Subject: Six-axis robot on a floor track, 60 a year

Hello,

We build machining cells in which one robot loads several machine tools. We now need our own product: a six-axis robot arm that rides on a track on the floor. We service our cells for fifteen years, so please design the arm as well as the track. Motors and reducers may be bought. We expect to sell 60 a year.

The robot carries 20 kg, gripper included, with its centre of mass up to 100 mm ahead of the tool flange and 50 mm to the side. The flange must follow ISO 9409-1-50-4-M6. We need at least 1.5 m of reach from the arm's upright axis to the wrist centre, all round, with no blind sector. The track must give at least 2.4 m of travel at 1.3 m/s or more.

Floor space is a strip 4.5 m long and 1.1 m wide, not counting the arm's sweep. Many customers put it on an upper floor: a concrete slab 250 mm thick, up to 10 mm out of level along the strip. The complete machine may weigh 1.4 t at most. Whatever two people can't carry up the stairs must fit a goods lift with a floor 2.4 m long.

The air carries metal dust, fine chips and some coolant mist. Our cabinet, on three-phase 400 V, holds the controller, the amplifiers and the emergency stop; your side begins at the plugs. Safety follows ISO 10218-1. If the control fails at full speed, the carriage must still stop on the track.

Our aim is a cost of €45,000 each without the cabinet. You are free in the choice of processes and suppliers.

Kind regards,
Head of automation

The designer's answer:

**What the brief comes down to**

- Payload: 20 × 9.81 = 196 N. The load stands up to 185 mm ahead of the wrist centre (85 to the flange, 100 beyond) and 50 mm aside, a lever of 192 mm.
- Moving mass on the track: about 430 kg, plus 95 kg for the motor's rotor.
- Tilt: an emergency stop of the shoulder puts up to 3,000 N·m into the carriage.

**Decisions on the track**

1. **Rack and pinion.** A ball screw with 40 mm lead would turn at 1.3 × 60 / 0.04 = 1,950 rpm. With a 36 mm core and 3 m between bearings it whirls near 760 rpm. A rack has no such limit. Module 4 with a 20-tooth pinion gives a 40 mm pitch radius. Rack and pinion share 24 mm of width, so at 4,000 N the teeth see 4,000 / (24 × 4) × 2.8 = 117 MPa.

2. **Flat rails with the rack cut into one of them.** Profiled guides with recirculating balls would need a separate rack and finer seats over 4 m. Flat bars of 68 × 25 in C45, hardened and ground, do both jobs, and standard stud rollers run on them. This choice serves the cost aim. Each side has three pieces of 1,005 mm and two of half that length. The rack's pieces end in a tooth gap, so no tooth is split.

3. **Rollers above, below and beside the rail.** The roller tracks lie 378 mm apart. An emergency stop loads one rail with 3,000 / 0.378 + 2,110 = 10 kN and lifts the other side with 5.8 kN. Weight alone won't hold the carriage down, so each of the four blocks has a lower roller. The upper and side rollers have eccentrics to take out play. Felt wipers keep chips off the races.

4. **A hollow welded base in two modules.** Filling the base with concrete would damp it, but adds 4.0 × 0.32 × 0.233 × 2,400 = 716 kg and breaks the 1.4 t limit. The base is S235: 10 mm walls, a box tube across at each foot station, and 30 mm square rail seats. With 10 kN midway between feet 500 apart, one wall sees 1,250 N·m / 90,500 mm³ = 14 MPa. The lift sets the split. Each module is 2.01 m long, joined by six M16 screws and two dowels reamed through both.

5. **Length.** From the middle outward: 1,350 travel, 397 carriage with striker, 27 gap, 96 buffer, 130 stop block and 10 end plate make 2,010 mm.

6. **Feet.** Sixteen hollow M36 levelling bolts stand on floor pads, with an M20 anchor through each. The base can come down 17 mm from its highest setting, which covers the 10 mm. Anchors go 200 mm deep.

7. **Track drive.** A 6 N·m motor on a 10 to 1 gearbox gives 6 × 10 × 0.9 / 0.04 = 1,350 N. At 4,500 rpm it reaches 1.88 m/s; we rate 1.5. Peak pinion torque is 4,000 × 0.04 = 160 N·m against the gearbox's 200. An upright motor would add its 165 mm on top of the gearbox, within the arm's sweep. A right-angle gearbox lays it flat, and the drive ends 177 mm above the deck.

8. **End stops.** A runaway brings ½ × 525 × 1.88² = 930 J, and the drive adds 4,000 × 0.076 = 300 J. The buffer takes 1,370 J at up to 36 kN. That force acts 117 mm above the stop block's foot, so 4,210 N·m pull on its M16 screws, at most 20 kN each.

**Decisions on the arm**

9. **Links.** From the upright axis: 150 out, 700 lower arm, then 795 forward and 115 up. Stretched, that is 150 + 700 + 803 = 1,653 mm.

10. **Drives against loads.** With estimated link masses (lower arm 50 kg, elbow 45 kg, forearm and wrist 15 kg), the shoulder holds 331 N·m of payload and about 690 N·m of arm.

| Axis | Static need, N·m | Rated, N·m | Reducer |
|---|---|---|---|
| 1 | upright axis, inertia only | 550 | cycloidal, hollow |
| 2 | about 1,020 | 1,160 | cycloidal |
| 3 | about 300 | 400 | cycloidal, hollow |
| 4 | 38 | 76 | strain wave, hollow |
| 5 | 38 | 44 | strain wave |
| 6 | 10 | 21 | strain wave |

   Reducer 1's main bearing carries 4,000 N·m of tilt, against about 1,200 static and 3,000 from the shoulder alone in an emergency stop, whose full sum is still to be made.

11. **Iron behind the elbow, aluminium ahead.** The shoulder has only 140 N·m to spare, and each kilogram ahead of the elbow costs 7 to 15 N·m. Arm base, turret and lower arm are cast iron; elbow housing, nose and wrist housing are A356.

12. **All-round turning.** A fixed stop takes up part of the circle. A pin that tips to either side lets axis 1 turn ±180° and stops it at 182°.

13. **Slim wrist.** Motor 5 lies across the wrist's root, 135 mm behind the axis, and drives by a toothed belt.

14. **Cables inside.** They pass axes 1, 3 and 4 through steel sleeves, which also close the gear oil in with shaft seals. Past the shoulder they hang in an open loop, and motors 1 to 3 are plugged in from outside. On the track a closed chain of 200 mm bend radius carries them.

**Making, at 60 a year**

- Frame, track covers, brackets: laser-cut or sawn S235. Modules are stress relieved before the seats are milled and ground.
- Roller blocks: milled C45.
- Arm base, connector box, turret, lower arm, elbow housing, nose, wrist housing: sand castings. Patterns suit this volume; die-casting tools don't. Draft is 1.5°, machining stock 3 mm.
- Forearm hub and tube: turned 6061. Tilting wrist housing and its head: milled 6061.
- Spur gears of the arm: tempered 42CrMo4, hobbed last, so no grinding. The track pinion is case-hardened 16MnCr5.
- Elbow lid, wrist covers, tilt cap: printed ASA, no moulds.
- Bought: motors, reducers, gearbox, rollers, buffers, chain, connectors, seals.

**Assembly and service**

1. Bolt the modules together, level them over the anchors, lock and tighten.
2. Set the rails to a straightedge and gauge rack, screw them down, then drill and pin. Lay the centre covers.
3. Run the carriage on from one end; set the eccentrics.
4. Fit the drive and push the pinion into mesh; fit stops and buffers.
5. Lay the chain.
6. Build the wrist and upper arm on the bench. Join arm base and lower arm to the turret, then the upper arm to the lower arm, fill the gear cases, set the zero marks.
7. Bolt on the arm and plug in.

In service, the rack lubricator is changed through a hole in the pinion hood. Six recessed buttons release the arm's brakes one by one.

**Check against the brief**

- Payload 20 kg at the stated offsets: met on static torque, for axes 2 and 3 with estimated masses; reducer 1's tilt in an emergency stop and the tilt ratings of reducers 2 to 6 are to be confirmed.
- Flange: met, four M6 and a 6 mm pin hole on a 50 mm circle, rim 63, recess 31.5.
- Reach 1.5 m all round: met, 1.65 m and ±180°.
- Travel 2.4 m: met, 2.7 m. Speed 1.3 m/s: met, 1.5 m/s.
- Strip 4.5 × 1.1 m: met, 4.02 × 0.97 m.
- 10 mm out of level: met, 17 mm.
- Slab of 250 mm: 50 mm of concrete remain under the anchors; to be confirmed with their supplier.
- Mass 1.4 t: about 1.19 t estimated; to be weighed.
- Lift: met, 2.01 m modules on a 2.4 m floor. The 3.06 m chain tray weighs 23 kg and goes by the stairs.
- Dust and mist: wipers, gaskets and seals are provided; to be tested.
- 400 V cabinet: met, with keyed inlets.
- ISO 10218-1: to be assessed; axis 2's forward stop must change first.
- Runaway: met on energy, 1,230 of 1,370 J, but it overloads the arm (see below).
- Fifteen years of service: not shown; the life of reducers, rollers and rack is to be worked out from the buyer's duty cycle.
- €45,000: not costed; quotes for drives and castings are needed. Flat rails, welded plate, sand castings and printed covers serve it.

Weak spots that stay open:

- The pinion has 0.2 mm of tooth play at nominal mesh. Exact positions should be approached from one side.
- A full-speed crash pitches the carriage, with an estimated 20 kN over two rollers. Inspect rollers and rails afterwards. It also slows the arm at up to (36,000 − 4,000) / 525 = 61 m/s². Raised, its 130 kg, payload included, stand about 0.8 m above reducer 1: 6,300 N·m, past the 4,000. A longer, softer buffer must replace this one.
- At the right end of travel the chain has no spare link, and the last 270 mm of its lower run lie beyond the tray. Add a link and lengthen the tray.
- The channel that tows the chain is soft in twist, so the chain's upper run will droop. A plate must close it to a box, clear of the cables.
- Axis 2's forward stop stands only 0.1° past its range, because the carriage plate is close. The arm meets the plate 0.5° later, so the damper can give only 1 mm. Range and stop must be drawn back until it can take a full-speed hit.
- Cable life at ±400° on axis 4 is to be tested.

design.py (build123d, millimetres) builds the pieces and their assembly, and ends with product, the parts list, where each made piece names the folder of its shop programs. Its other words: bodies: what moves as one, the first standing still; joins: how the copies of a body hold; joints: a tree, each at 0 in the pose drawn; stops: copies that meet at the end of a range; loops: pins that close a linkage; couples: gears, screws, belts and cables; followers: pushed along until they touch; cables: drawn only; order: each copy with the way it comes from, and how far; show: about six seconds of the product at work; stands: false if it is held, hung or bolted down; mounted: what a wall, door or bench holds; pushed: stays until it is moved on; yearly: how many are made in a year; spec: the ratings, loads, sizes and flows of such a product; drives: what moves each axis; tools: tool points with their payload. Part 1 of 5:

FILE: design.py
"""Robot floor track (seventh axis) with flat rails, roller blocks and a six-axis arm of 20 kg payload."""
import math
from dataclasses import dataclass, replace
from functools import cache

from build123d import *


PITCH = {3: 0.5, 4: 0.7, 5: 0.8, 6: 1, 8: 1.25, 10: 1.5, 12: 1.75, 14: 1.5, 16: 2, 19: 1, 20: 2.5, 25: 1.5, 36: 1.5}  # ISO 261
CLEAR = {3: 3.4, 4: 4.5, 5: 5.5, 6: 6.6, 8: 9, 10: 11, 12: 13.5, 16: 17.5}  # ISO 273
CAP_HEAD = {3: (5.5, 2.5), 4: (7, 3), 5: (8.5, 4), 6: (10, 5), 8: (13, 6), 10: (16, 8), 12: (18, 10), 16: (24, 14)}  # ISO 4762: head, key
COUNTERBORE = {3: 6.5, 4: 8, 5: 10, 6: 11, 8: 15, 10: 18, 12: 20, 16: 26}  # DIN 974
KEYS = {9: (3, 1.4), 11: (4, 1.8), 16: (5, 2.3), 19: (6, 2.8), 24: (8, 3.3), 32: (10, 3.3)}  # DIN 6885: width, depth in the hub
STANDING = (Align.CENTER, Align.CENTER, Align.MIN)
HANGING = (Align.CENTER, Align.CENTER, Align.MAX)
LEAD_IN = 0.5
SLOT_ROOM = 1  # of a dowel along its slot, each way
SPOT_FACE, DEEP_SPOT_FACE = 2, 4  # of an oil plug: on a flat face, and on cast skin that is curved or drafted


def facing(way, at):
    """The plane at that coordinate which looks along way, such as "+Z"."""
    normal = Vector(*[way[1] == axis for axis in "XYZ"])
    return Plane(normal * at, (0, 1, 0) if way[1] == "X" else (1, 0, 0), normal if way[0] == "+" else -normal)


def spot(way, at, point):
    """A point in space from its coordinate along way and its other two, in the order x, y, z."""
    place = list(point)
    place.insert("XYZ".index(way[1]), at)
    return tuple(place)


def circle(diameter, count, start=0, centre=(0, 0)):
    turns = [math.radians(start + 360 * k / count) for k in range(count)]
    return tuple((centre[0] + diameter / 2 * math.cos(t), centre[1] + diameter / 2 * math.sin(t)) for t in turns)


def grid(firsts, seconds):
    return tuple((a, b) for a in firsts for b in seconds)


def swung(angle, points, centre=(0, 0)):
    """Those points, turned about the origin and then laid round centre."""
    cos, sin = math.cos(math.radians(angle)), math.sin(math.radians(angle))
    return [(centre[0] + u * cos - v * sin, centre[1] + u * sin + v * cos) for u, v in points]


def oblong(us, vs, radius=0):
    return [(us[0], vs[0], radius), (us[1], vs[0], radius), (us[1], vs[1], radius), (us[0], vs[1], radius)]


def centred(size, middle=0):
    return middle - size / 2, middle + size / 2


def octagon(us, vs, bevel, radius=0):
    (a, b), (c, d) = us, vs
    return [(u, v, radius) for u, v in ((a + bevel, c), (b - bevel, c), (b, c + bevel), (b, d - bevel), (b - bevel, d), (a + bevel, d), (a, d - bevel), (a, c + bevel))]


@dataclass(frozen=True)
class Holes:
    """A pattern of holes that enter the face which lies at `at` and looks along `way`."""
    way: str
    at: float
    points: tuple
    d: float
    depth: float
    kind: str = "drill"  # or tap, ream
    through: bool = False
    counterbore: tuple = ()  # diameter, depth
    countersink: float = 0

    def places(self, lift=0.0):
        """Where the heads of their screws bear."""
        plane, sunk = facing(self.way, self.at), self.counterbore[1] if self.counterbore else 0
        return [Plane(spot(self.way, self.at, p), plane.x_dir, plane.z_dir).offset(lift - sunk).location for p in self.points]

    def threads(self):
        return [thread(False, self.d, tuple(p.position), tuple((p * Pos(0, 0, -self.depth)).position)) for p in self.places()]

    def above(self, thickness, sunk=0.0, **changes):
        """The clearance or dowel holes of the piece that lies on these."""
        at = self.at + (thickness if self.way[0] == "+" else -thickness)
        if self.kind == "ream":
            return Holes(self.way, at, self.points, self.d, thickness, "ream", True)
        return replace(Holes(self.way, at, self.points, CLEAR[self.d], thickness, "drill", True, (COUNTERBORE[self.d], sunk) if sunk else ()), **changes)

    def slot(self, toward=(0, 0)):
        """The last of these dowel holes as a slot that points at what centres the piece, so that its dowel only clocks it."""
        u, v = self.points[-1]
        return replace(self, points=circle(2 * SLOT_ROOM, 2, math.degrees(math.atan2(v - toward[1], u - toward[0])), (u, v)))

    def hole_and_slot(self):
        """For a piece that goes over this pair of dowels."""
        return replace(self, points=self.points[:1]), self.slot(self.points[0])

    @property
    def drill_d(self):
        """The drill that goes first."""
        if self.kind == "tap":
            return math.ceil(10 * (self.d - PITCH[self.d]) - 0.1) / 10
        return self.d - (0.2 if self.d <= 13 else 0.5) * (self.kind == "ream")

    @property
    def drilled(self):
        """Depth of that drill's full diameter."""
        return self.depth + (3 * PITCH[self.d] if self.kind == "tap" else 1 if self.kind == "ream" else 0)


def thread(male, d, start, end, pitch=None):
    return {"male": male, "d": d, "pitch": pitch or PITCH[d], "from": start, "to": end}


def oil_port(way, at, points, depth, through=True, sunk=DEEP_SPOT_FACE):
    """The spot-faced seat of a screw plug DIN 908 M14 x 1.5."""
    return Holes(way, at, points, 14, depth, "tap", through, (22, sunk))


@dataclass(frozen=True)
class Connector:
    """A keyed round connector: the plug's coupling nut screws over the socket's thread."""
    d: int
    pitch: float
    body: float
    length: float
    wall: float = 1.5  # of the socket's shell

    def coupling(self, male, tip=Location()):
        return thread(male, self.d, tuple(tip.position), tuple((tip * Pos(0, 0, -PLUG_GRIP)).position), self.pitch)


M12, M23, M40 = Connector(12, 1, 16, 48), Connector(23, 1, 27, 68), Connector(40, 1.5, 46, 88, 3)
PLUG_GRIP, SOCKET_STUB = 8, 10


@dataclass(frozen=True)
class Servo:
    """A bought servo motor: flange face on z = 0, shaft up, body below."""
    name: str
    square: float
    length: float
    flange: float
    pilot: float
    bolt_circle: float
    screw: int
    shaft: int
    shaft_length: float
    grams: int
    end_screw: int = 0

    def seat(self, way, at, centre, depth, through=False):
        return Holes(way, at, circle(self.bolt_circle, 4, 45, centre), self.screw, depth, "tap", through)


@dataclass(frozen=True)
class Reducer:
    """A bought reducer with its own output bearing and seals: the flange stands on z = 0, the output looks up, the input down."""
    name: str
    ratio: float
    flange_d: float
    flange: float
    body_d: float
    below: float
    output_z: float
    output_d: float
    case_screws: tuple  # bolt circle, count, thread
    output_screws: tuple
    output_pin: tuple  # radius, diameter
    input_d: float
    input_z: float
    grams: tuple  # case, output, input
    bore: float = 0
    input_screws: tuple = ()
    motor_shaft: int = 0

    def seat(self, way, at, depth, centre=(0, 0), through=False):
        across, count, d = self.case_screws
        return Holes(way, at, circle(across, count, 180 / count, centre), d, depth, "tap", through)

    def output(self, way, at, centre=(0, 0)):
        across, count, d = self.output_screws
        return Holes(way, at, circle(across, count, 180 / count, centre), d, 2 * d, "tap")

    def pin(self, way, at, centre=(0, 0)):
        """The hole of the dowel that clocks a link on the output, in either of the two."""
        radius, d = self.output_pin
        return Holes(way, at, circle(2 * radius, 1, 0, centre), d, d + LEAD_IN, "ream")

    def input(self, at):
        across, count, d = self.input_screws
        return Holes("-Z", at, circle(across, count), d, 1.5 * d, "tap", True)


@dataclass(frozen=True)
class Gear:
    module: float
    teeth: int
    width: float
    thinning: float = 0.025  # of a tooth, in modules

    @property
    def radius(self):
        return self.module * self.teeth / 2

    @property
    def tip(self):
        return self.radius + self.module

    @property
    def backlash(self):
        return self.thinning * self.module


# ---- Base: two welded modules, bolted together at x = 0
MODULE_L, BASE_W, WALL = 2000, 340, 10
BASE_Z, SEAT_Z, SEAT = 25, 288, 30  # underside, top of the rail seats, their square
INNER_W = BASE_W - 2 * WALL
WALL_H = SEAT_Z - SEAT - BASE_Z
FOOT_PITCH, FOOT_COUNT = 500, 8
FOOT_X = [FOOT_PITCH * (k - (FOOT_COUNT - 1) / 2) for k in range(FOOT_COUNT)]
FOOT_L, FOOT_W, FOOT_T, FOOT_R = 180, 120, 20, 8
GUSSET_H, GUSSET_L, GUSSET_T, GUSSET_LAND = 75, 110, 15, 12
ANCHOR_Y, ANCHOR_D, ANCHOR_DEPTH, ANCHOR_TOP = 225, 20, 200, 92
LEVEL_D, LEVEL_PITCH, LEVEL_BORE, LEVEL_L, LEVEL_HEAD, LEVEL_FLATS = 36, 2, 22, 50, 10, 41
LEVEL_RELIEF_D, LEVEL_RELIEF, LEVEL_CHAMFER = 33, 4, 1.5
LOCK_NUT_FLATS, LOCK_NUT_H = 46, 9
FLOOR_PAD_D, FLOOR_PAD_T = 70, 8
PAD, PAD_T = 200, 12
PAD_X = [FOOT_PITCH * k for k in (1, 2, 3)]
SPLICE_H, SPLICE_T = 90, 20
HALF_PAD_TAPS = Holes("+Z", PAD_T, grid((-25, 25), (SPLICE_H / 2,)), 10, PAD_T, "tap", True)
SPLICE_HOLES = replace(HALF_PAD_TAPS.above(SPLICE_T, 11), at=SPLICE_T, points=tuple((x + s * PAD / 4, y) for s in (-1, 1) for x, y in HALF_PAD_TAPS.points))
TUBE_W, TUBE_H, TUBE_WALL, TUBE_R, TUBE_Z = 100, 180, 6, 12, 135
TUBE_VENT = Holes("-Z", -TUBE_H / 2, ((0, 0),), 6, TUBE_WALL, through=True)
JOINT_T, JOINT_WINDOW = 20, 90
JOINT_HOLES = Holes("+Z", JOINT_T, grid((-105, 105), (45, 115, 185)), CLEAR[16], JOINT_T, through=True)
JOINT_DOWELS = Holes("-Z", 0, grid((-135, 135), (150,)), 16, JOINT_T, "ream", True)  # reamed through both modules with their seats in line
COVER_T, COVER_W, COVER_Z = 4, 262, 283
COVER_L = MODULE_L + WALL
LEDGE_W, LEDGE_T, LEDGE_L, LEDGE_X = 30, 10, 1800, 930
STITCH_L, STITCH_COUNT, STITCH_GAP = 40, 5, 4  # the ledge meets the seat only where it is welded
LEDGE_Y = BASE_W / 2 - SEAT - LEDGE_W / 2
LEDGE_TAPS = Holes("+Z", 0, grid((-840, -280, 280, 840), (-5,)), 4, LEDGE_T, "tap", True)
COVER_HOLES = LEDGE_TAPS.above(COVER_T, countersink=9, points=tuple((LEDGE_X + x, s * (LEDGE_Y + y)) for x, y in LEDGE_TAPS.points for s in (-1, 1)))
EARTH_X, EARTH_Z, EARTH_W, EARTH_T = -1920, 120, 30, 20  # on the far wall, for the site's earth conductor
EARTH_TAP = Holes("+Z", EARTH_T, ((0, 0),), 8, EARTH_T, "tap", True)

# ---- Rails: the near one has a module 4 rack on its inner edge; each piece ends in a tooth gap
PINION = Gear(4, 20, 30, 0.05)
TOOTH_PITCH = math.pi * PINION.module
LONG_TEETH, SHORT_TEETH, SCREW_TEETH = 80, 40, 10
RAIL_OUT, RAIL_IN, RAIL_T, RAIL_GAP = 200, 132, 25, 0.2
RAIL_Y = (BASE_W - SEAT) / 2  # line of the screws
RAIL_TOP = SEAT_Z + RAIL_T
RACK_Y = RAIL_IN + PINION.module  # pitch line
LONG_X = [k * LONG_TEETH * TOOTH_PITCH for k in (-1, 0, 1)]
SHORT_X = [s * (3 * LONG_TEETH + SHORT_TEETH) / 2 * TOOTH_PITCH for s in (-1, 1)]
RAIL_PIECES = [(x, LONG_TEETH) for x in LONG_X] + [(x, SHORT_TEETH) for x in SHORT_X]
RAIL_HOLES = {n: Holes("+Z", RAIL_T, grid([(k + (SCREW_TEETH - n) / 2) * TOOTH_PITCH for k in range(0, n, SCREW_TEETH)], (0,)), CLEAR[12], RAIL_T, "drill", True, (COUNTERBORE[12], 13))
              for n in (LONG_TEETH, SHORT_TEETH)}
# Each rail is set to a straightedge and a gauge rack, and screwed down; only then is the seat drilled through it for two spring pins
RAIL_DOWELS = {n: Holes("+Z", RAIL_T, grid([s * (n / 2 - 3) * TOOTH_PITCH for s in (-1, 1)], (0,)), 8, RAIL_T, through=True) for n in (LONG_TEETH, SHORT_TEETH)}
SEAT_TAPS = Holes("+Z", 0, tuple(sorted((x + u, 0) for x, n in RAIL_PIECES for u, _ in RAIL_HOLES[n].points if x + u > 0)), 12, SEAT, "tap", True)
SEAT_DOWELS = Holes("+Z", 0, tuple(sorted((x + u, 0) for x, n in RAIL_PIECES for u, _ in RAIL_DOWELS[n].points if x + u > 0)), 8, SEAT, through=True)
SEAT_SPANS = ((0, MODULE_L / 2), (MODULE_L / 2, MODULE_L))  # each seat is two bars end to end, as long as the mill travels

# ---- End stops
STOP_X, STOP_L, STOP_W, STOP_H, STOP_R = 1935, 130, 95, 172, 3
STOP_SEAT_L, STOP_SEAT_W, STOP_SEAT_T = 150, BASE_W - 2 * SEAT, 25
STOP_TAPS = Holes("+Z", 0, grid((-40, 40), (-27, 27)), 16, STOP_SEAT_T, "tap", True)
STOP_HOLES = STOP_TAPS.above(STOP_H, 34)
# A runaway brings 930 J (430 kg and the rotor's 95 at the motor's top speed, 1.88 m/s), and the drive's 4000 N add 300 J over the buffer's stroke
BUFFER_D, BUFFER_L, BUFFER_Z, BUFFER_STUD = 74, 96, 400, 18  # one size above the 64 x 79 that would bottom
BUFFER_TAP = Holes("-X", -STOP_L / 2, ((0, BUFFER_Z - COVER_Z),), 12, 24, "tap")
STROKE = 1350  # each way

# ---- Carriage
PLATE_L, PLATE_W, PLATE_T, PLATE_Z, PLATE_R = 770, 540, 24.5, 395, 6
DECK_Z = PLATE_Z + PLATE_T
CORNERS = grid((1, -1), (1, -1))
ROLLER_D, ROLLER_W, ROLLER_COLLAR, ROLLER_RACE, STUD_D, STUD_L, ECCENTRIC_D, ECCENTRIC_L = 52, 24, 0.8, 31.5, 20, 40.5, 24, 18  # stud rollers KR 52 and KRE 52
STUD_SEAT, STUD_POCKET = 22, 44  # the seat is longer than the eccentric, so that the nut clamps the block
# A block is drawn where it hangs at the +x, +y corner
BLOCK_END, BLOCK_L, BLOCK_LEG, BLOCK_IN, BLOCK_LOW = PLATE_L / 2, 125, 56, 165, 234
BLOCK_FACE = RAIL_OUT + 2  # the upper and lower rollers' collars bear here
BLOCK_SOLE = RAIL_TOP + 2  # and the side roller's here
BLOCK_ROOF = RAIL_TOP + ROLLER_D + 3
BLOCK_NOOK_R = 11
BLOCK_OUTLINE = [(BLOCK_END, PLATE_Z), (BLOCK_END, BLOCK_LOW), (BLOCK_END - BLOCK_LEG, BLOCK_LOW),
                 (BLOCK_END - BLOCK_LEG, BLOCK_SOLE, BLOCK_NOOK_R), (BLOCK_END - BLOCK_L, BLOCK_SOLE), (BLOCK_END - BLOCK_L, PLATE_Z)]
BLOCK_RELIEF = [(BLOCK_END, BLOCK_ROOF), (BLOCK_END - BLOCK_LEG - 2, BLOCK_ROOF, BLOCK_NOOK_R), (BLOCK_END - BLOCK_LEG - 2, BLOCK_SOLE), (BLOCK_END - BLOCK_L, BLOCK_SOLE),
                (BLOCK_END - BLOCK_L, BLOCK_LOW), (BLOCK_END, BLOCK_LOW)]  # room for the rail and the upper roller
ROLLER_X, SIDE_ROLLER_X = BLOCK_END - BLOCK_LEG / 2, BLOCK_END - 95
# The lower roller is fixed, and tightened on the bench. The upper and the side one are set on the rail by a key in their heads, which lie open.
UPPER_STUD, LOWER_STUD = (Holes("+Y", PLATE_W / 2, ((ROLLER_X, z),), d, PLATE_W / 2 - BLOCK_FACE, "ream", True, (STUD_POCKET, PLATE_W / 2 - BLOCK_FACE - STUD_SEAT))
                          for z, d in ((RAIL_TOP + ROLLER_D / 2, ECCENTRIC_D), (SEAT_Z - ROLLER_D / 2, STUD_D)))
SIDE_STUD = Holes("-Z", BLOCK_SOLE, ((SIDE_ROLLER_X, RAIL_OUT + ROLLER_D / 2),), ECCENTRIC_D, STUD_SEAT, "ream", True)
SPANNER_SLOT_H, SPANNER_SLOT_Y = 32, 192  # open to the side and the end, so that a spanner swings on the side roller's nut under the plate
SPANNER_SLOT = oblong((BLOCK_END - BLOCK_L - BLOCK_NOOK_R - 1, BLOCK_END - BLOCK_LEG), (BLOCK_SOLE + STUD_SEAT, BLOCK_SOLE + STUD_SEAT + SPANNER_SLOT_H), BLOCK_NOOK_R)
STUD_LOCK_L = (BLOCK_LEG - ECCENTRIC_D) / 2  # a set screw holds the upper eccentric while its nut is tightened
STUD_LOCK_TAP = Holes("+X", BLOCK_END, ((BLOCK_FACE + STUD_SEAT / 2, RAIL_TOP + ROLLER_D / 2),), 8, STUD_LOCK_L + 2, "tap", True)
BLOCK_TAPS = Holes("+Z", PLATE_Z, grid((BLOCK_END - 15, BLOCK_END - 113), (180, 252)), 10, 16, "tap")
BLOCK_DOWELS = Holes("+Z", PLATE_Z, ((BLOCK_END - 58, 252), (BLOCK_END - 82, 180)), 8, 15, "ream")
BLOCK_DOWEL_HOLE, BLOCK_DOWEL_SLOT = BLOCK_DOWELS.hole_and_slot()
WIPER_T, WIPER_IN, WIPER_OUT, WIPER_LIP, FELT, FELT_SQUEEZE = 10, 174, 232, 12, 4, 0.5
WIPER_TAPS = Holes("+X", BLOCK_END, grid((222,), (SEAT_Z + 3, RAIL_TOP - 3)), 5, 10, "tap")
STRIKER_W, STRIKER_H, STRIKER_T = 110, 80, 12  # it covers the buffer's whole face
STRIKER_TAPS = Holes("+X", PLATE_L / 2, grid((-42, 42), (PLATE_Z + 12,)), 8, 18, "tap")
STRIKER_HOLES = STRIKER_TAPS.above(STRIKER_T, 8.5)

# ---- Track drive
DRIVE_X, DRIVE_Y = -20 * TOOTH_PITCH, PINION.radius - RACK_Y
DRIVE_PLATE_L, DRIVE_PLATE_W, DRIVE_PLATE_T, DRIVE_SLOT = 236, 148, 15, 6
GEARBOX, GEARBOX_H, GEARBOX_FOOT, GEARBOX_NECK, GEARBOX_NECK_L, GEARBOX_RATIO = 140, 162, 28, 94, 100, 10
GEARBOX_Z = DECK_Z + DRIVE_PLATE_T
GEARBOX_OFFSET, GEARBOX_INPUT_Z, GEARBOX_REACH, GEARBOX_SHAFT = -36, 76, 164, 32
GEARBOX_TAPS = Holes("-Z", 0, grid((-55, 55), (-55, 55)), 8, 18, "tap")
GEARBOX_HOLES = GEARBOX_TAPS.above(DRIVE_PLATE_T, 9)
DRIVE_CLAMPS = grid((-96, 96), (-45, 45))
DRIVE_TAPS = Holes("+Z", DECK_Z, tuple((DRIVE_X + x, DRIVE_Y + y) for x, y in DRIVE_CLAMPS), 12, PLATE_T, "tap", True)
DRIVE_WINDOW = GEARBOX_NECK + 10
TRACK_MOTOR = Servo("AC servo motor 130, 400 V 1.8 kW, 6 N m, 4500 rpm at most, 24 V brake, multi-turn encoder, thermal protector, keyed shaft", 130, 165, 12, 110, 145, 8, 24, 50, 8500)
TRACK_MOTOR_TAPS = TRACK_MOTOR.seat("+Y", GEARBOX_REACH, (GEARBOX_OFFSET, GEARBOX_INPUT_Z), 14, True)
PINION_Z, PINION_H, PINION_HUB, PINION_RECESS, PINION_RECESS_D = SEAT_Z + 1, 42, 56, 11, 44
PINION_BORE = [(PINION_RECESS_D / 2, 0), (PINION_RECESS_D / 2, PINION_RECESS), (GEARBOX_SHAFT / 2, PINION_RECESS), (GEARBOX_SHAFT / 2, PINION_H - 1), (GEARBOX_SHAFT / 2 + 1, PINION_H)]
GEARBOX_END_TAP = Holes("-Z", PINION_Z + PINION_RECESS + 1 - GEARBOX_Z, ((0, 0),), 10, 22, "tap")
PUSH_L, PUSH_W, PUSH_H = 120, 20, 20
PUSH_Y = DRIVE_Y + DRIVE_PLATE_W / 2 + 5 + PUSH_W / 2
PUSH_BLOCK_TAPS = Holes("+Z", DECK_Z, grid((DRIVE_X - 18, DRIVE_X + 18), (PUSH_Y,)), 8, PLATE_T, "tap", True)
PUSH_TAPS = Holes("+Y", PUSH_Y + PUSH_W / 2, grid((DRIVE_X - 45, DRIVE_X + 45), (DECK_Z + 10,)), 8, PUSH_W, "tap", True)
FELT_PINION = Gear(4, 18, 20, 0.05)
OILER_X, OILER_Y, OILER_Z = -8 * TOOTH_PITCH, FELT_PINION.radius - RACK_Y, SEAT_Z + 6
OILER_D, OILER_PIN = 25, 12
OILER_H = PLATE_Z - OILER_Z
OILER_PROFILE = [(OILER_PIN / 2 - LEAD_IN, 0), (OILER_PIN / 2, LEAD_IN), (OILER_PIN / 2, FELT_PINION.width + 0.5), (OILER_D / 2, FELT_PINION.width + 0.5), (OILER_D / 2, OILER_H)]
OILER_TOP_TAP = Holes("+Z", OILER_H, ((0, 0),), 10, 20, "tap")
OILER_HOLE = OILER_TOP_TAP.above(PLATE_T, 11, at=DECK_Z, points=((OILER_X, OILER_Y),))
OILER_END_TAP = Holes("-Z", 0, ((0, 0),), 6, 10, "tap")
OILER_FEED_TAP = Holes("+Y", OILER_D / 2, ((0, 44),), 8, 8, "tap")
OILER_DUCT = Holes("-Z", 0, ((0, 0),), 5, 48)
OILER_OUTLET = Holes("-Y", -OILER_PIN / 2, ((0, 15),), 3, OILER_PIN, through=True)

# ---- Finger guard round both pinions: a hood behind them and a shield over the rack
HOOD_T, HOOD_R, HOOD_GAP, HOOD_FLANGE = 3, 4, 4, 32
HOOD_X, HOOD_Y, HOOD_FLANGE_X = (-306, -48), (-147, -44), (-250, -80)  # y: the inner faces of shield and hood
HOOD_LOW, SHIELD_LOW, HOOD_TOP = COVER_Z + COVER_T + HOOD_GAP, RAIL_TOP + HOOD_GAP, PLATE_Z - HOOD_R - HOOD_T - 1
HOOD_HOLE = Holes("-Y", HOOD_Y[1], ((OILER_X, OILER_Z + OILER_FEED_TAP.points[0][1]),), 50, HOOD_T, through=True)  # the lubricator is changed through it
SHIELD_TAPS, HOOD_TAPS = (Holes("-Z", PLATE_Z, grid((HOOD_FLANGE_X[0] + 12, HOOD_FLANGE_X[1] - 12), (y,)), 6, 12, "tap") for y in (HOOD_Y[0] - 20, HOOD_Y[1] + 20))

# ---- Cable chain, on the far side
LINK_PITCH, LINK_H, LINK_W, LINK_CHEEK, LINK_LID, LINK_PIN, LINK_BEND = 105, 108, 284, 8, 5, 30, 30
CHAIN_LINKS, LYING_LINKS = 35, 15
CHAIN_X, CHAIN_Y, CHAIN_END_L, TOW_PIN_X = -1695, 535, 125, -15  # first pin, middle, length of an end bracket, last pin
RISER_L, RISER_W, RISER_H = 70, 40, 20  # they lift the moving end until the loop stands higher than twice the chain's bend radius
TRAY_FROM, TRAY_TO, TRAY_W, TRAY_T = -1980, 1080, 320, 3
CHAIN_Z = TRAY_T + LINK_H / 2
CHAIN_RISE = PLATE_Z + RISER_H - TRAY_T
CHAIN_END_SCREWS = grid((-112, -68), (-112, 112))
CHAIN_WINDOW_X, CHAIN_WINDOW_L, CHAIN_WINDOW_W, CHAIN_WINDOW_R = -90, 50, 180, 10  # the cables leave the moving end downward
CHAIN_LANES = (-72, -24, 24, 72)
CHAIN_CABLES = (*zip((13, 20, 9), CHAIN_LANES), *((5, CHAIN_LANES[3] + y) for y in (-6, 0, 6)))  # diameter and place across the chain
CLAMP_X, CLAMP_W, CLAMP_TOP = (-30, -18), 190, 16
SOCKET_THREAD, POWER_THREAD, SOCKET_L, SOCKET_H = 25, 36, 18, 16
PANEL_SOCKETS = {SOCKET_THREAD: M23, POWER_THREAD: M40}
INLET_THREADS = (SOCKET_THREAD, POWER_THREAD, SOCKET_THREAD, SOCKET_THREAD)
TRAY_Y, TRAY_TOP = CHAIN_Y - 12, CHAIN_Z - LINK_H / 2
TRAY_HOLES = Holes("+Z", TRAY_TOP, grid((-1930, -940, 50, 1040), (TRAY_Y - TRAY_W / 2 + 14,)) + ((-1930, TRAY_Y + TRAY_W / 2 - 20),), CLEAR[8], TRAY_T, through=True)
TRAY_CHAIN_HOLES = replace(TRAY_HOLES, points=tuple((CHAIN_X + x, CHAIN_Y + y) for x, y in CHAIN_END_SCREWS))
TOW_X, TOW_W, TOW_H, TOW_T, TOW_R, TOW_FROM, TOW_TO = TOW_PIN_X + CHAIN_WINDOW_X, 130, 45, 6, 8, 205, 680
TOW_TAPS = Holes("-Z", PLATE_Z, grid((TOW_X - 22, TOW_X + 22), (222, 250)), 10, PLATE_T, "tap", True)
TOW_CHAIN_HOLES = Holes("+Z", PLATE_Z, tuple((TOW_PIN_X + x, CHAIN_Y + y) for x, y in CHAIN_END_SCREWS), CLEAR[8], TOW_T, through=True)
RISER_HOLES = Holes("+Z", RISER_H, tuple((x - CHAIN_WINDOW_X, 0) for x, y in CHAIN_END_SCREWS if y > 0), CLEAR[8], RISER_H, through=True)

# ---- Limit and home switches on the far side
SWITCH_X, SWITCH_Y, SWITCH_D, SWITCH_L = 0, 196, 12, 50
SWITCH_Z = (210, 180, 150)
CAM_L, CAM_H, CAM_T, OVERRUN = 110, 16, 12, 8  # a limit switch trips past the stroke, before the buffer, and stays tripped while that gives
CAM_X = (*centred(2 * (STROKE + OVERRUN) + CAM_L), -PAD_X[1])
BRACKET_W, BRACKET_T, BRACKET_R, BRACKET_Y, BRACKET_LOW = 70, 8, 10, 208, 130
SWITCH_HOLES = Holes("+Y", BRACKET_Y + BRACKET_T, grid((SWITCH_X,), SWITCH_Z), SWITCH_D + 0.5, BRACKET_T, through=True)
BRACKET_TAPS = Holes("-Z", PLATE_Z, grid((SWITCH_X - 20, SWITCH_X + 20), (254,)), 8, 14, "tap")

# ---- The arm's place on the carriage
ARM_X, ARM_FOOT_CIRCLE = 108, 470
ARM_FEET = circle(ARM_FOOT_CIRCLE, 3, -90)
ARM_PINS = grid((-166, 166), (0,))
ARM_TAPS = Holes("+Z", DECK_Z, tuple((ARM_X + x, y) for x, y in ARM_FEET), 16, PLATE_T, "tap", True)
ARM_DOWELS = Holes("+Z", DECK_Z, tuple((ARM_X + x, y) for x, y in ARM_PINS), 12, PLATE_T, "ream", True)
PLATE_BLOCK_HOLES, PLATE_BLOCK_DOWELS = (replace(holes, points=tuple((sx * x, sy * y) for sx, sy in CORNERS for x, y in holes.points))
                                         for holes in (BLOCK_TAPS.above(PLATE_T, 11), BLOCK_DOWELS.above(PLATE_T)))
PLATE_TOP_HOLES = (PLATE_BLOCK_HOLES, PLATE_BLOCK_DOWELS, DRIVE_TAPS, PUSH_BLOCK_TAPS, ARM_TAPS, ARM_DOWELS, replace(TOW_TAPS, way="+Z", at=DECK_Z),
                   OILER_HOLE)
PLATE_UNDER_HOLES = (BRACKET_TAPS, HOOD_TAPS, SHIELD_TAPS)
PLATE_JIG_HOLES = (STRIKER_TAPS, replace(STRIKER_TAPS, way="-X", at=-PLATE_L / 2), *PLATE_UNDER_HOLES)


# ---- Arm: it faces -y. Each link is drawn about its own axis, with the lower arm upright and the forearm level.
SHOULDER, LOWER_ARM_L, ELBOW_RISE, FOREARM_L, WRIST_L = (-150, 445), 700, 115, 795, 85
LEAN = 30  # of the lower arm, backward
SHOULDER_RANGE, ELBOW_RANGE = (-95, 155), (-180, 75)
DRAFT, STOCK = 1.5, 3  # of the sand castings
FOREARM_AXIS = (0, ELBOW_RISE)

# ---- Bought drives and their gears
SERVO = "AC servo motor {}, 400 V {} kW, {} N m, {} rpm at most, 24 V brake, resolver, thermal protector, keyed shaft"
MOTOR_1 = Servo(SERVO.format(115, 1.6, 5, 4500), 115, 165, 12, 95, 130, 8, 19, 42, 6500, 6)
MOTOR_2 = Servo(SERVO.format(142, 3.5, 12, 4500), 142, 270, 14, 130, 165, 10, 24, 50, 17000)
MOTOR_3 = Servo(SERVO.format(96, 1.3, 4, 4500), 96, 160, 10, 80, 100, 6, 19, 44, 5200, 6)
MOTOR_4 = Servo(SERVO.format(80, 0.75, 2.4, 6000), 80, 140, 8, 70, 90, 5, 16, 42, 3200, 6)
MOTOR_5 = Servo(SERVO.format(60, 0.3, 0.8, 6000), 60, 108, 6, 50, 70, 4, 11, 23, 1400)
MOTOR_6 = Servo(SERVO.format(60, 0.2, 0.6, 6000) + ", flying leads", 60, 90, 6, 50, 70, 4, 9, 22, 1100)
MOTOR_SOCKETS = {motor: list(zip(plugs, Holes(way, at, points, 0, 0).places(SOCKET_STUB))) for motor, plugs, way, at, points in (  # power, then signals: each connector and its socket's tip
    (TRACK_MOTOR, [M23], "-Z", -TRACK_MOTOR.length, [(25, -25)]), (MOTOR_1, [M23, M12], "-Y", -MOTOR_1.square / 2, grid((0,), (-90, -122))),
    (MOTOR_2, [M23, M12], "+X", MOTOR_2.square / 2, grid((0,), (-202, -170))), (MOTOR_3, [M23, M12], "+X", MOTOR_3.square / 2, grid((0,), (-115, -87))),
    (MOTOR_4, [M12, M12], "-Z", -MOTOR_4.length, grid((14, -14), (0,))), (MOTOR_5, [M12, M12], "+X", MOTOR_5.square / 2, grid((0,), (-45, -69))))}
# The tilt housing has no room for plugs: motor 6's two leads are moulded in behind its flange, and lie in its cut-back corners while it slides in
OUTLET_D, OUTLET_L = 7, 4
MOTOR_6_LEADS = Holes("-Z", -MOTOR_6.flange, grid((-28,), (17.5, -17.5)), 0, 0).places(OUTLET_L)
MOTOR_2_PANEL = ((-26, 26), (-190, -65), 2)  # the raised lid on its front: across, along, height
REDUCER_1 = Reducer("cycloidal reducer, hollow unit 100, 36.75 to 1, 980 N m, bore 52, roller main bearing for 4000 N m of tilt",
                    36.75, 250, 22, 199, 28, 45, 176, (228, 12, 10), (140, 8, 12), (70, 10), 90, -40, (10200, 7000, 780), 52, (72, 6, 5))
REDUCER_2 = Reducer("cycloidal reducer, unit 125, 121 to 1, 1225 N m", 121, 221, 22, 182, 42, 40, 150, (202, 12, 10), (116, 16, 12), (36, 10), 40, -72, (8000, 5300, 600), motor_shaft=MOTOR_2.shaft)
REDUCER_3 = Reducer("cycloidal reducer, hollow unit 170, 69 to 1, 420 N m, bore 42", 69, 174, 18, 145, 50, 35, 112, (160, 12, 6), (84, 12, 8), (42, 6), 70, -58, (8300, 1850, 520), 42, (56, 6, 5))
REDUCER_4 = Reducer("strain wave reducer, hollow unit 32 with spigot, 50 to 1, 76 N m, bore 36", 50, 147, 11, 115, 32.5, 25, 97, (132, 12, 5), (72, 12, 5), (36, 5), 54, -39.5, (2900, 900, 350), 36, (45, 6, 4))
REDUCER_5 = Reducer("strain wave reducer, flat unit 25, 80 to 1, 44 N m, keyed input shaft", 80, 107, 7, 86, 2, 23, 70, (97, 8, 4), (40, 8, 5), (29, 5), 11, -16, (480, 580, 20))
REDUCER_6 = Reducer("strain wave reducer, unit 17, 50 to 1, 21 N m", 50, 79, 7, 60, 10, 18, 48, (71, 6, 4), (23, 8, 4), (19, 5), 16, -17, (400, 200, 40), motor_shaft=MOTOR_6.shaft)
# The spur pairs run in oil, with under 600 MPa on their flanks at peak torque; they are finish-hobbed in tempered steel, not hardened and ground
WHEEL_1, PINION_1 = Gear(2, 75, 18), Gear(2, 20, 20)
WHEEL_3, PINION_3 = Gear(2, 68, 18), Gear(2, 37, 20)
WHEEL_4, PINION_4 = Gear(1.5, 52, 15), Gear(1.5, 28, 17)
GEAR_HUB, GEAR_SPIGOT, SHAFT_SHOULDER, OUTPUT_SPIGOT = 32, 2, 4, 4
SLEEVE_1, SLEEVE_3, SLEEVE_4 = (50, 42, 48, 138, 18), (40, 32, 38, 146, 16), (30, 22, 28, 118, 12)  # cable sleeves: outside, bore, pressed end, length, pressed length
MOUTH_R = 2  # round of each bore's end that a cable passes
SEAL_1, SEAL_3, SEAL_4 = (SLEEVE_1[0], 72, 8), (SLEEVE_3[0], 52, 7), (SLEEVE_4[0], 40, 7)  # shaft seals DIN 3760, which close each gear case round its sleeve
SEAL_LEAD_INS, SEAL_LEAD_ANGLE = {30: 27.3, 40: 36.8, 50: 46.4}, 20  # DIN 3760: for each shaft, the small end of the cone that opens the lip
GASKET_T, GASKET_GAP = 1.5, 1.2  # flat nitrile gaskets under the covers, free and squeezed
PRESS, BEARING_FIT = 0.08, 0.01  # oversize of a sleeve's end and of a bearing's journal
PILOT_PLAY = 0.08  # off the diameter of the pilots between links and reducers
RUBBER_SQUEEZE = 0.06  # share of its area by which a rubber insert is squeezed

# ---- Arm base
DRUM_R, DRUM_H, NECK_R, BASE_SEAT, BASE_WALL = 202, 124, 126, 185, 11
RIB_COUNT, RIB_T, BASE_MOUTH_R = 18, 14, 148
TOE_W, TOE_R, TOE_H, TOE_RIB = 84, 266, 30, 13
BOX_W, BOX_H, BOX_BEVEL, BOX_Y, BOX_END, BOX_ARC, BOX_WALL = 280, 172, 12, 300, 388, 480, 6
BASE_FEET = Holes("+Z", TOE_H, ARM_FEET, CLEAR[16], TOE_H, "drill", True, (32, 2))
BASE_DOWEL_HOLE, BASE_DOWEL_SLOT = Holes("-Z", 0, ARM_PINS, ARM_DOWELS.d, 13, "ream").hole_and_slot()
BASE_OUTPUT_HOLES = REDUCER_1.output("-Z", BASE_SEAT).above(20, 2)
DIAMOND_D, DIAMOND_LAND, DIAMOND_W, DIAMOND_L = 9.95, 3, 7, 11  # head of the pin that clocks reducer 1: over the lands, a land, across them, length
DIAMOND_SHANK, DIAMOND_PRESS, DIAMOND_SHANK_L = 8, 0.02, 10  # p6 in H7
BASE_OUTPUT_PIN = replace(REDUCER_1.pin("+Z", BASE_SEAT), d=DIAMOND_SHANK)
BASE_BORES = [(REDUCER_1.output_d, BASE_SEAT), (SEAL_1[1], BASE_SEAT - SEAL_1[2]), (SLEEVE_1[0] + 14, BASE_OUTPUT_HOLES.at - 1)]  # diameter and floor
BOX_WINDOW = oblong(centred(BOX_W - 64), (24, BOX_H - 24), 14)
BOX_TAPS = Holes("+Y", BOX_Y, grid((-122, 122), (30, 150)), 6, 13, "tap")
BOX_HOLES = BOX_TAPS.above(76, 62)
BOX_SOCKETS = tuple(Holes("-Z", 4, ((x, BOX_Y + 32),), d, 18, "tap", True, (d + 11, 3)) for x, d in ((-82, POWER_THREAD), (-28, SOCKET_THREAD)))  # power and signals
BUTTON_PAD, BUTTON_HEAD, BUTTON_L = ((-85, 85), (119, 153)), 22, 30  # one brake release button an axis
BUTTON_FACE, BUTTON_COLLAR, BUTTON_RECESS = 16, 3, 2.5  # guarded against a knock, as ISO 10218-1 asks
BUTTON_TAPS = Holes("+Y", BOX_END, grid([27 * (k - 2.5) for k in range(6)], (136,)), 19, 15, "tap", True, (24, 1.5))
BUTTON_PLUGS, BOARD_PLUG, BOARD_FEED = grid([13 * (k - 2.5) for k in range(6)], (18,)), (-8, -17), (26, -17)  # on the board
BOARD_L, BOARD_W, BOARD_T, BOARD_AT, BOARD_Y = 100, 50, 1.6, (-50, 92), 362
BOARD_HOLES = Holes("+Z", BOARD_T, grid((-45, 45), (-20, 20)), 3.2, BOARD_T, through=True)
BOARD_TAPS = Holes("-Y", BOARD_Y, tuple((BOARD_AT[0] + x, BOARD_AT[1] + z) for x, z in BOARD_HOLES.points), 3, 8, "tap")
UNIT_L, UNIT_W, UNIT_H, UNIT_EAR, UNIT_AT = 100, 56, 30, 3, (56, 76)  # measuring unit
UNIT_SOCKETS = [Pos(x, y, UNIT_H + SOCKET_STUB) for x, y in grid([25 * (k - 1.5) for k in range(4)], (-14, 14))]  # cabinet, brake board, then one a motor
UNIT_HOLES = Holes("+Z", UNIT_EAR, grid((0,), (-35, 35)), CLEAR[4], UNIT_EAR, through=True)
UNIT_TAPS = Holes("-Y", BOARD_Y, tuple((UNIT_AT[0] + x, UNIT_AT[1] + z) for x, z in UNIT_HOLES.points), 4, 8, "tap")
BOX_EARTH_TAP = Holes("-Y", BOARD_Y, ((-8, 44),), 5, 9, "tap")
BOX_POSTS = (BOARD_TAPS, UNIT_TAPS, BOX_EARTH_TAP)
POST_POINTS = [point for holes in BOX_POSTS for point in holes.points]
LUG_T, LUG_D, LUG_L, LUG_BARREL = 1, 9.5, 22, 5.6  # crimp ring terminal M5

# ---- Turret
SKIRT_R, SKIRT_Z, SKIRT_TOP, TURRET_TOP, GEAR_ROOM = 140, 196, 304, 310, (260, 290)
TURRET_SEAT = BASE_SEAT + REDUCER_1.output_z
BARREL_R, SHOULDER_SEAT, SHOULDER_MOTOR_X = 132, -85, 5
MOTOR_1_AT = (WHEEL_1.radius + PINION_1.radius, 0)
TURRET_WEB = [(-40, 280), (-48, 400), (-150, 445), (-258, 385), (-178, 245, 30), (-120, 226), (-100, 280)]
TURRET_BORES = [(REDUCER_1.flange_d + 4, TURRET_SEAT), (REDUCER_1.body_d, GEAR_ROOM[0] + 1), (SLEEVE_1[0] + 14, GEAR_ROOM[1])]  # diameter and floor, from below
SHOULDER_BORES = [(REDUCER_2.body_d, SHOULDER_SEAT + REDUCER_2.below + 2)]
TURRET_PAD = (34, 160), centred(MOTOR_1.square + 14)  # what is faced for the motor
MOTOR_1_BORES, MOTOR_2_BORES = [(MOTOR_1.pilot, TURRET_TOP - 4), (2 * PINION_1.tip + 4, GEAR_ROOM[1] - 2)], [(MOTOR_2.pilot, -17)]
TURRET_TAPS = (REDUCER_1.seat("-Z", TURRET_SEAT, 20.5), MOTOR_1.seat("+Z", TURRET_TOP, MOTOR_1_AT, 13),
               REDUCER_2.seat("-X", SHOULDER_SEAT, 20, SHOULDER), MOTOR_2.seat("+X", SHOULDER_MOTOR_X, SHOULDER, 18))
TURRET_PORTS = (oil_port("+Z", SKIRT_TOP, ((40, 92),), 15), oil_port("+X", SKIRT_R, ((0, GEAR_ROOM[0] + 8),), 22),  # to fill and to drain axis 1
                oil_port("+X", SHOULDER_MOTOR_X, circle(168, 2, 90, SHOULDER), 17, False, SPOT_FACE))  # and axis 2
SHOULDER_DUCTS = Holes("+X", SHOULDER_MOTOR_X, TURRET_PORTS[2].points, 10, SHOULDER_MOTOR_X - SHOULDER_BORES[0][1], through=True)

# ---- Lower arm
ARM_PARTING, ARM_FACE, ARM_INSIDE, ARM_WALL = -135, -195, -110, 8
ARM_ROWS = ((0, 82), (200, 80), (450, 76), (LOWER_ARM_L, 68))  # height, half width
ELBOW_SEAT = -100
SHOULDER_OUTPUT, ELBOW_OUTPUT = SHOULDER_SEAT - REDUCER_2.output_z, ELBOW_SEAT - REDUCER_3.output_z
SHOULDER_RIM, ELBOW_RIM, ELBOW_AT = SHOULDER_SEAT - 5, ELBOW_SEAT - 7, (0, LOWER_ARM_L)
SHOULDER_HUB = [(0, SHOULDER_RIM + STOCK), (125, SHOULDER_RIM + STOCK), (127, ARM_PARTING), (123, -142), (107, -146), (103, -165), (94, -172), (90, -192), (84, ARM_FACE - STOCK), (0, ARM_FACE - STOCK)]
ELBOW_HUB = [(0, ELBOW_RIM + STOCK), (97, ELBOW_RIM + STOCK), (98, ARM_PARTING), (95, -142), (85, -146), (83, -160), (77, -165), (75, -192), (70, ARM_FACE - STOCK), (0, ARM_FACE - STOCK)]
SHOULDER_MOUTH, ELBOW_MOUTH, HUB_WALL = 138, 106, 17
SHOULDER_HUB_BORES = [(REDUCER_2.flange_d + 6, SHOULDER_OUTPUT + OUTPUT_SPIGOT), (REDUCER_2.output_d, SHOULDER_OUTPUT)]
ELBOW_HUB_BORES = [(REDUCER_3.flange_d + 4, ELBOW_OUTPUT + OUTPUT_SPIGOT), (REDUCER_3.output_d, ELBOW_OUTPUT), (SEAL_3[1], ELBOW_OUTPUT - SEAL_3[2]), (SLEEVE_3[0] + 4, ELBOW_OUTPUT - HUB_WALL - 1)]
ARM_RECESSES = ((SHOULDER_RIM, SHOULDER_HUB_BORES, (0, 0)), (ELBOW_RIM, ELBOW_HUB_BORES, ELBOW_AT))
ARM_TOOLING = Holes("+X", ARM_INSIDE, ((24, 225), (44, 380), (18, 515)), CLEAR[6], ARM_WALL, through=True)  # they hold the casting on the mill
SHOULDER_HOLES = REDUCER_2.output("-X", SHOULDER_OUTPUT).above(HUB_WALL, 2)
ELBOW_HOLES = REDUCER_3.output("-X", ELBOW_OUTPUT, ELBOW_AT).above(HUB_WALL, 2)
LOWER_ARM_SLOTS = (REDUCER_2.pin("+X", SHOULDER_OUTPUT).slot(), REDUCER_3.pin("+X", ELBOW_OUTPUT, ELBOW_AT).slot(ELBOW_AT))
ARM_WINDOWS = (((12, 56), (205, 400)), ((4, 44), (450, 590)))  # the open slot, and the one under the cover
ARM_CABLE_HOLE = Holes("+Y", 82, ((-163, 155),), 36, 16, through=True)
ARM_PAD, ARM_PAD_Z = -88, (250, 310)
ARM_PAD_TAP = Holes("-Y", ARM_PAD, ((-132, sum(ARM_PAD_Z) / 2),), 8, 18, "tap", True)
SHOULDER_CAP_D, ELBOW_CAP_D, CAP_RIM, CAP_RISE = 164, 134, 4, 14
SHOULDER_CAP_TAPS = Holes("-X", ARM_FACE, circle(SHOULDER_CAP_D - 12, 4, 45), 4, 7, "tap")
ELBOW_CAP_TAPS = Holes("-X", ARM_FACE, circle(ELBOW_CAP_D - 12, 4, 45, ELBOW_AT), 4, 7, "tap")
GUARD_T = 4
ARM_COVER = [(-22, 408, 6), (70, 408, 6), (64, 628, 6), (-22, 628, 6)]
ARM_COVER_TAPS = Holes("-X", ARM_FACE, grid((-10, 54), (420, 520, 612)), 6, ARM_WALL + 2.5, "tap")
ARM_COVER_TIES = Holes("-X", ARM_FACE - GUARD_T, grid((14, 40), (468,)), 7, GUARD_T, through=True)  # for a tie round the cables
CABLE_STRAP = oblong((-28, 72), (388, 406), 4)
CABLE_STRAP_TAPS = replace(ARM_COVER_TAPS, points=grid((-18, 61), (397,)))
CABLE_GUARD = [(-16, 86, 5), (70, 86), (92, 52, 8), (178, 96, 8), (130, 196, 10), (-16, 196, 5)]
CABLE_GUARD_TAPS = Holes("-X", ARM_FACE, grid((0, 52), (104, 168)), 6, ARM_WALL + 2.5, "tap")
LOWER_ARM_HOLES = (SHOULDER_HOLES, ELBOW_HOLES, ARM_CABLE_HOLE, ARM_PAD_TAP, SHOULDER_CAP_TAPS, ELBOW_CAP_TAPS, ARM_COVER_TAPS, CABLE_STRAP_TAPS, CABLE_GUARD_TAPS)

# ---- Elbow housing, motor plate and nose
HOUSING_W, HOUSING_Y, HOUSING_Z, HOUSING_BEVEL, HOUSING_WALL, HOUSING_RIM = 200, (-158, 70), (14, 240), 15, 8, 20
ELBOW_R, LOBE = 96, 106
MOTOR_3_AT = circle(2 * (WHEEL_3.radius + PINION_3.radius), 1, 203)[0]
LOBE_FACE = oblong(centred(LOBE + 7, MOTOR_3_AT[0]), centred(LOBE + 1, MOTOR_3_AT[1] - 2), 11)
CABLE_DOME = ((-38, 62), (-48, 40), 72)  # y, z, how far it stands out
DOME_HOLE = Holes("+Y", CABLE_DOME[0][1], ((38, -10),), 24, 16, through=True)
FRONT_WINDOW, REAR_WINDOW = ((-58, 58), (70, 222)), ((-70, 70), (96, 216))
ELBOW_BORES = [(REDUCER_3.body_d, -18)]
PINION_ROOM = (-54, -5)
HOUSING_BOSSES = Holes("-X", -HOUSING_W / 2 - 4, ((46, 130), (46, 204), (-110, 204)), 10, 12, "tap", True)
MOTOR_PLATE_T, NOSE_FLANGE, NOSE_SEAT, NOSE_END = 12, 28, -240, -300
NOSE_Y = HOUSING_Y[0] - MOTOR_PLATE_T
NOSE_Z = (15, 230)
NOSE_PROFILE = [(0, NOSE_Y), (98, NOSE_Y), (97, -212), (94, -216), (85, NOSE_END + 4), (82, NOSE_END - STOCK), (0, NOSE_END - STOCK)]
NOSE_FRONT_BORES, NOSE_REAR_BORES = [(REDUCER_4.flange_d + 3, NOSE_SEAT), (REDUCER_4.body_d, -211)], [(170, -212)]
MOTOR_4_AT = (0, ELBOW_RISE + WHEEL_4.radius + PINION_4.radius)
NOSE_TAPS = Holes("-Y", HOUSING_Y[0], grid((-80, 80), (ELBOW_RISE - 78, ELBOW_RISE + 92)), 10, 18, "tap")
NOSE_DOWELS = Holes("-Y", HOUSING_Y[0], ((-84, ELBOW_RISE + 62), (84, ELBOW_RISE - 52)), 6, 10, "ream")
HOUSING_DOWEL_HOLE, HOUSING_DOWEL_SLOT = NOSE_DOWELS.hole_and_slot()
NOSE_DOWEL_HOLE, NOSE_DOWEL_SLOT = replace(NOSE_DOWELS, way="+Y", at=NOSE_Y).hole_and_slot()
NOSE_HOLES = (NOSE_TAPS.above(MOTOR_PLATE_T + NOSE_FLANGE, 11, depth=NOSE_FLANGE), NOSE_DOWEL_HOLE, REDUCER_4.seat("-Y", NOSE_SEAT, 11, FOREARM_AXIS))
NOSE_TOP_TAPS = Holes("-Y", NOSE_Y, grid((-32, 32), (NOSE_Z[1] - 10,)), 6, MOTOR_PLATE_T, "tap", True)
NOSE_TOP_HOLES = NOSE_TOP_TAPS.above(NOSE_FLANGE, 8)
MOTOR_4_TAPS = MOTOR_4.seat("+Y", HOUSING_Y[0], MOTOR_4_AT, MOTOR_PLATE_T, True)
MOTOR_PLATE_HOLES = (MOTOR_4_TAPS, NOSE_TOP_TAPS, *(holes.above(MOTOR_PLATE_T) for holes in (NOSE_TAPS, NOSE_DOWELS)))
MOTOR_PLATE = octagon(centred(HOUSING_W - 6), (NOSE_Z[0] + 3, NOSE_Z[1] - 2), HOUSING_BEVEL, 5)
MOTOR_PLATE_BORES = [(SEAL_4[1], NOSE_Y + SEAL_4[2]), (SLEEVE_4[0] + 3, HOUSING_Y[0] + 1)]
LID_H, LID_LOW, SHELL = 24, 74, 3
LID_TAPS = Holes("+Y", HOUSING_Y[1], grid((-84, 84), (100, 214)), 4, 12, "tap")
HOUSING_TAPS = (REDUCER_3.seat("-X", ELBOW_SEAT, 14), MOTOR_3.seat("+X", 0, MOTOR_3_AT, 12), HOUSING_BOSSES, NOSE_TAPS, HOUSING_DOWEL_HOLE, LID_TAPS, DOME_HOLE)
HOUSING_PORTS = (oil_port("+Y", ELBOW_R, ((-34, -4),), 25), oil_port("+X", 0, ((18, -61),), 18, sunk=SPOT_FACE))  # to fill to the axis and to drain
NOSE_PORTS = (oil_port("+X", HOUSING_W / 2 + 1, ((NOSE_Y - NOSE_FLANGE / 2, ELBOW_RISE),), 17), oil_port("-Z", NOSE_Z[0], ((0, NOSE_Y - NOSE_FLANGE / 2),), 16))  # likewise

# ---- End stop of axis 1: a buffer bush behind the turret tips the pin in the base's post to either side, until the pin's heel lands at 182 degrees
POST_W, POST_Y, POST_TOP = 56, (-196, -150), BASE_SEAT - 2
STOP_PIN_AT, STOP_PIN_Y, STOP_PIN_T, STOP_PIN_W, STOP_PIN_L, STOP_PIN_SWING, STOP_PIN_HEEL = (0, 160), -183, 20, 22, 68, 33, (25, -16)
STOP_AXLE_HOLE = Holes("-Y", POST_Y[0], (STOP_PIN_AT,), 16, POST_Y[1] - POST_Y[0], "ream", True)
STOP_PIN_BORE = STOP_AXLE_HOLE.d + 0.1
POST_SLOT, POST_SLOT_FLOOR = oblong(centred(2 * POST_W), (STOP_PIN_Y, STOP_PIN_Y + STOP_PIN_T + 0.7), 9), STOP_PIN_AT[1] + STOP_PIN_HEEL[1]  # a wave washer beside the pin keeps it from flapping
STOP_BUSH_D, STOP_BUSH_L, STOP_BOSS = 36, 24, 44
STOP_BUSH_TAP = Holes("+Y", 160, ((0, 222),), 16, 24, "tap")

# ---- End stops of axes 2 and 3: four dampers on the lower arm meet a block on the turret and a lug on the elbow housing
SHOULDER_DAMPER, ELBOW_DAMPER = (40, 12, 8, 12), (25, 10, 6, 10)  # diameter, height, thread, length of the stud
SHOULDER_DAMPER_TAPS = (Holes("+Y", 84, ((-113, 118),), SHOULDER_DAMPER[2], 14, "tap"), Holes("-Y", -84, ((-113, 118),), SHOULDER_DAMPER[2], 14, "tap"))
ELBOW_DAMPER_TAPS = (Holes("+Y", 73, ((-121, 600),), ELBOW_DAMPER[2], 12, "tap"), Holes("-Y", -90, ((-121, 612),), ELBOW_DAMPER[2], 12, "tap"))
DAMPER_SEATS = [(tap, size[0]) for size, taps in ((SHOULDER_DAMPER, SHOULDER_DAMPER_TAPS), (ELBOW_DAMPER, ELBOW_DAMPER_TAPS)) for tap in taps]
SHOULDER_STOPS, ELBOW_STOPS = (SHOULDER_RANGE[0] - 1, SHOULDER_RANGE[1] + 0.1), (ELBOW_RANGE[0] - 1, ELBOW_RANGE[1] + 1)  # at full stoop the carriage plate is only 0.6 degrees away
SHOULDER_FACES, ELBOW_FACES = ([tap.at + math.copysign(size[1], tap.at) for tap in taps] for size, taps in ((SHOULDER_DAMPER, SHOULDER_DAMPER_TAPS), (ELBOW_DAMPER, ELBOW_DAMPER_TAPS)))
TURRET_BLOCK_X = (-133, SHOULDER_SEAT - STOCK)  # its tip, and how far its two faces are milled
TURRET_BLOCK = [*swung(SHOULDER_STOPS[0], grid((SHOULDER_FACES[0] - 2 * STOCK,), (134, 102)), SHOULDER), *swung(SHOULDER_STOPS[1], grid((SHOULDER_FACES[1] + 2 * STOCK,), (102, 142)), SHOULDER), (-90, 258), (-26, 280)]
TURRET_BLOCK_CUTS = [swung(angle, [(face, 85), (face, 160), (face / 1.3, 160), (face / 1.3, 85)], SHOULDER) for angle, face in zip(SHOULDER_STOPS, SHOULDER_FACES)]
HOUSING_LUG_X, HOUSING_LUG_BACKING = -133, ((-HOUSING_W / 2, -78), (HOUSING_Y[0], -62), (56, 132))  # the wall is thicker behind it
HOUSING_LUG = [(y, z, 3) for y, z in (*swung(-ELBOW_STOPS[0], grid(ELBOW_FACES[:1], (-116, -85))), *swung(-ELBOW_STOPS[1], grid(ELBOW_FACES[1:], (-73, -102))), (-120, 117))]

# ---- Forearm: hub and tube are drawn along z, forward from the output of reducer 4
FOREARM_Y = NOSE_SEAT - REDUCER_4.output_z
WRIST_ROOT = 205
HUB_L, HUB_FLOOR, TUBE_D, TUBE_BORE, TUBE_FLANGE_D, TUBE_FLANGE, TUBE_SPIGOT_D, TUBE_SPIGOT = 68, 14, 92, 76, 118, 12, 84, 4
TUBE_END = FOREARM_L + FOREARM_Y - WRIST_ROOT
HUB_OUTSIDE = [(71, -3), (72, -2), (72, 46), (70, 48), (65, 48), (65, 57), (64, 58), (60, 58), (60, HUB_L - 1), (59, HUB_L)]
TUBE_SCREW_CIRCLE = 105
TUBE_SCREWS = circle(TUBE_SCREW_CIRCLE, 8, 22.5)
HUB_TAPS = Holes("+Z", HUB_L, TUBE_SCREWS, 6, 14, "tap")
HUB_HOLES = REDUCER_4.output("+Z", 0).above(HUB_FLOOR)
TUBE_HOLES = (HUB_TAPS.above(TUBE_FLANGE), replace(HUB_TAPS, way="-Z", at=TUBE_END).above(TUBE_FLANGE))
HUB_PIN = Holes("+Z", HUB_L, circle(TUBE_SCREW_CIRCLE, 1, -90), 5, 5.5, "ream")
HUB_OUTPUT_PIN = REDUCER_4.pin("-Z", 0)
TUBE_PINS = (replace(HUB_PIN, way="-Z"), replace(HUB_PIN, at=TUBE_END))

# ---- Wrist, drawn about its centre
CHEEK_R, ROOT_R, WRIST_SIDE, FORK_W, FORK_DEPTH = 61, 54, 57, 90, 84
BELT_PITCH, BELT_W, BELT_TEETH, PULLEY_TEETH, PULLEY_L, PULLEY_X = 3, 9, 120, 30, 13, 67  # HTD 3M
BELT_SPAN = (BELT_TEETH - PULLEY_TEETH) * BELT_PITCH / 2
PULLEY_R = PULLEY_TEETH * BELT_PITCH / (2 * math.pi)
PULLEY_TAP = Holes("+X", PULLEY_R, ((0, PULLEY_L / 2),), 3, 8, "tap", True)
MOTOR_5_AT, MOTOR_5_ROOM, WRIST_THROAT = (BELT_SPAN, 0), 68, 64
WRIST_COLLAR = [(0, WRIST_ROOT + 2 * STOCK), (59, WRIST_ROOT + 2 * STOCK), (59, 186), (52, 176), (50, 150), (0, 150)]
STUB_D, STUB_BORE, STUB_FLANGE_D, STUB_FLANGE = 60, 34, 82, 4
BEARING_BORE, BEARING_D, BEARING_W = 45, 58, 7  # 6809
STUB_TAPS = Holes("-X", -WRIST_SIDE, circle(72, 4, 45), 4, WRIST_SIDE - FORK_W / 2, "tap", True)
STUB_HOLES = replace(STUB_TAPS, way="+Z", at=0).above(STUB_FLANGE)
FORK_GAP = oblong(centred(FORK_W), (-CHEEK_R - 14, FORK_DEPTH), 11)
SLIDE_T, SLIDE_TRAVEL = 5, (-1.5, 7)  # the plate that tightens the belt; 5.4 toward the wrist centre let the belt over a flange
SLIDE_OUTLINE = [(82, -35, 4), (110, -47, 4), (136, -47, 4), (170, -28, 6), (170, 28, 6), (136, 47, 4), (110, 47, 4), (82, 35, 4)]
SLIDE_TAPS = Holes("+X", WRIST_SIDE, grid((89,), (-27, 27)) + grid((121,), (-41, 41)), 4, 9, "tap")
MOTOR_5_TAPS = MOTOR_5.seat("-X", WRIST_SIDE, MOTOR_5_AT, SLIDE_T, True)
WRIST_COVER_H, RING_R, RING_W, RING_DEPTH = 27, (20, 38), 3, 0.75
WRIST_COVER_TAPS = Holes("+X", WRIST_SIDE, ((66, -48), (66, 48), (180, 0)), 4, 9, "tap")
WRIST_RIM_TAPS, WRIST_RIM_SEAT = Holes("+X", WRIST_SIDE, circle(114, 4, 135)[:2], 3, 8, "tap"), 10  # beside reducer 5; their heads bear above its flange
SPOKES = [Holes("+X", WRIST_SIDE + WRIST_COVER_H, ends, RING_W, RING_DEPTH) for ends in zip(*(circle(2 * r, 6, 30) for r in RING_R))]
REDUCER_5_TAPS = REDUCER_5.seat("+X", WRIST_SIDE, WRIST_SIDE - FORK_W / 2, through=True)
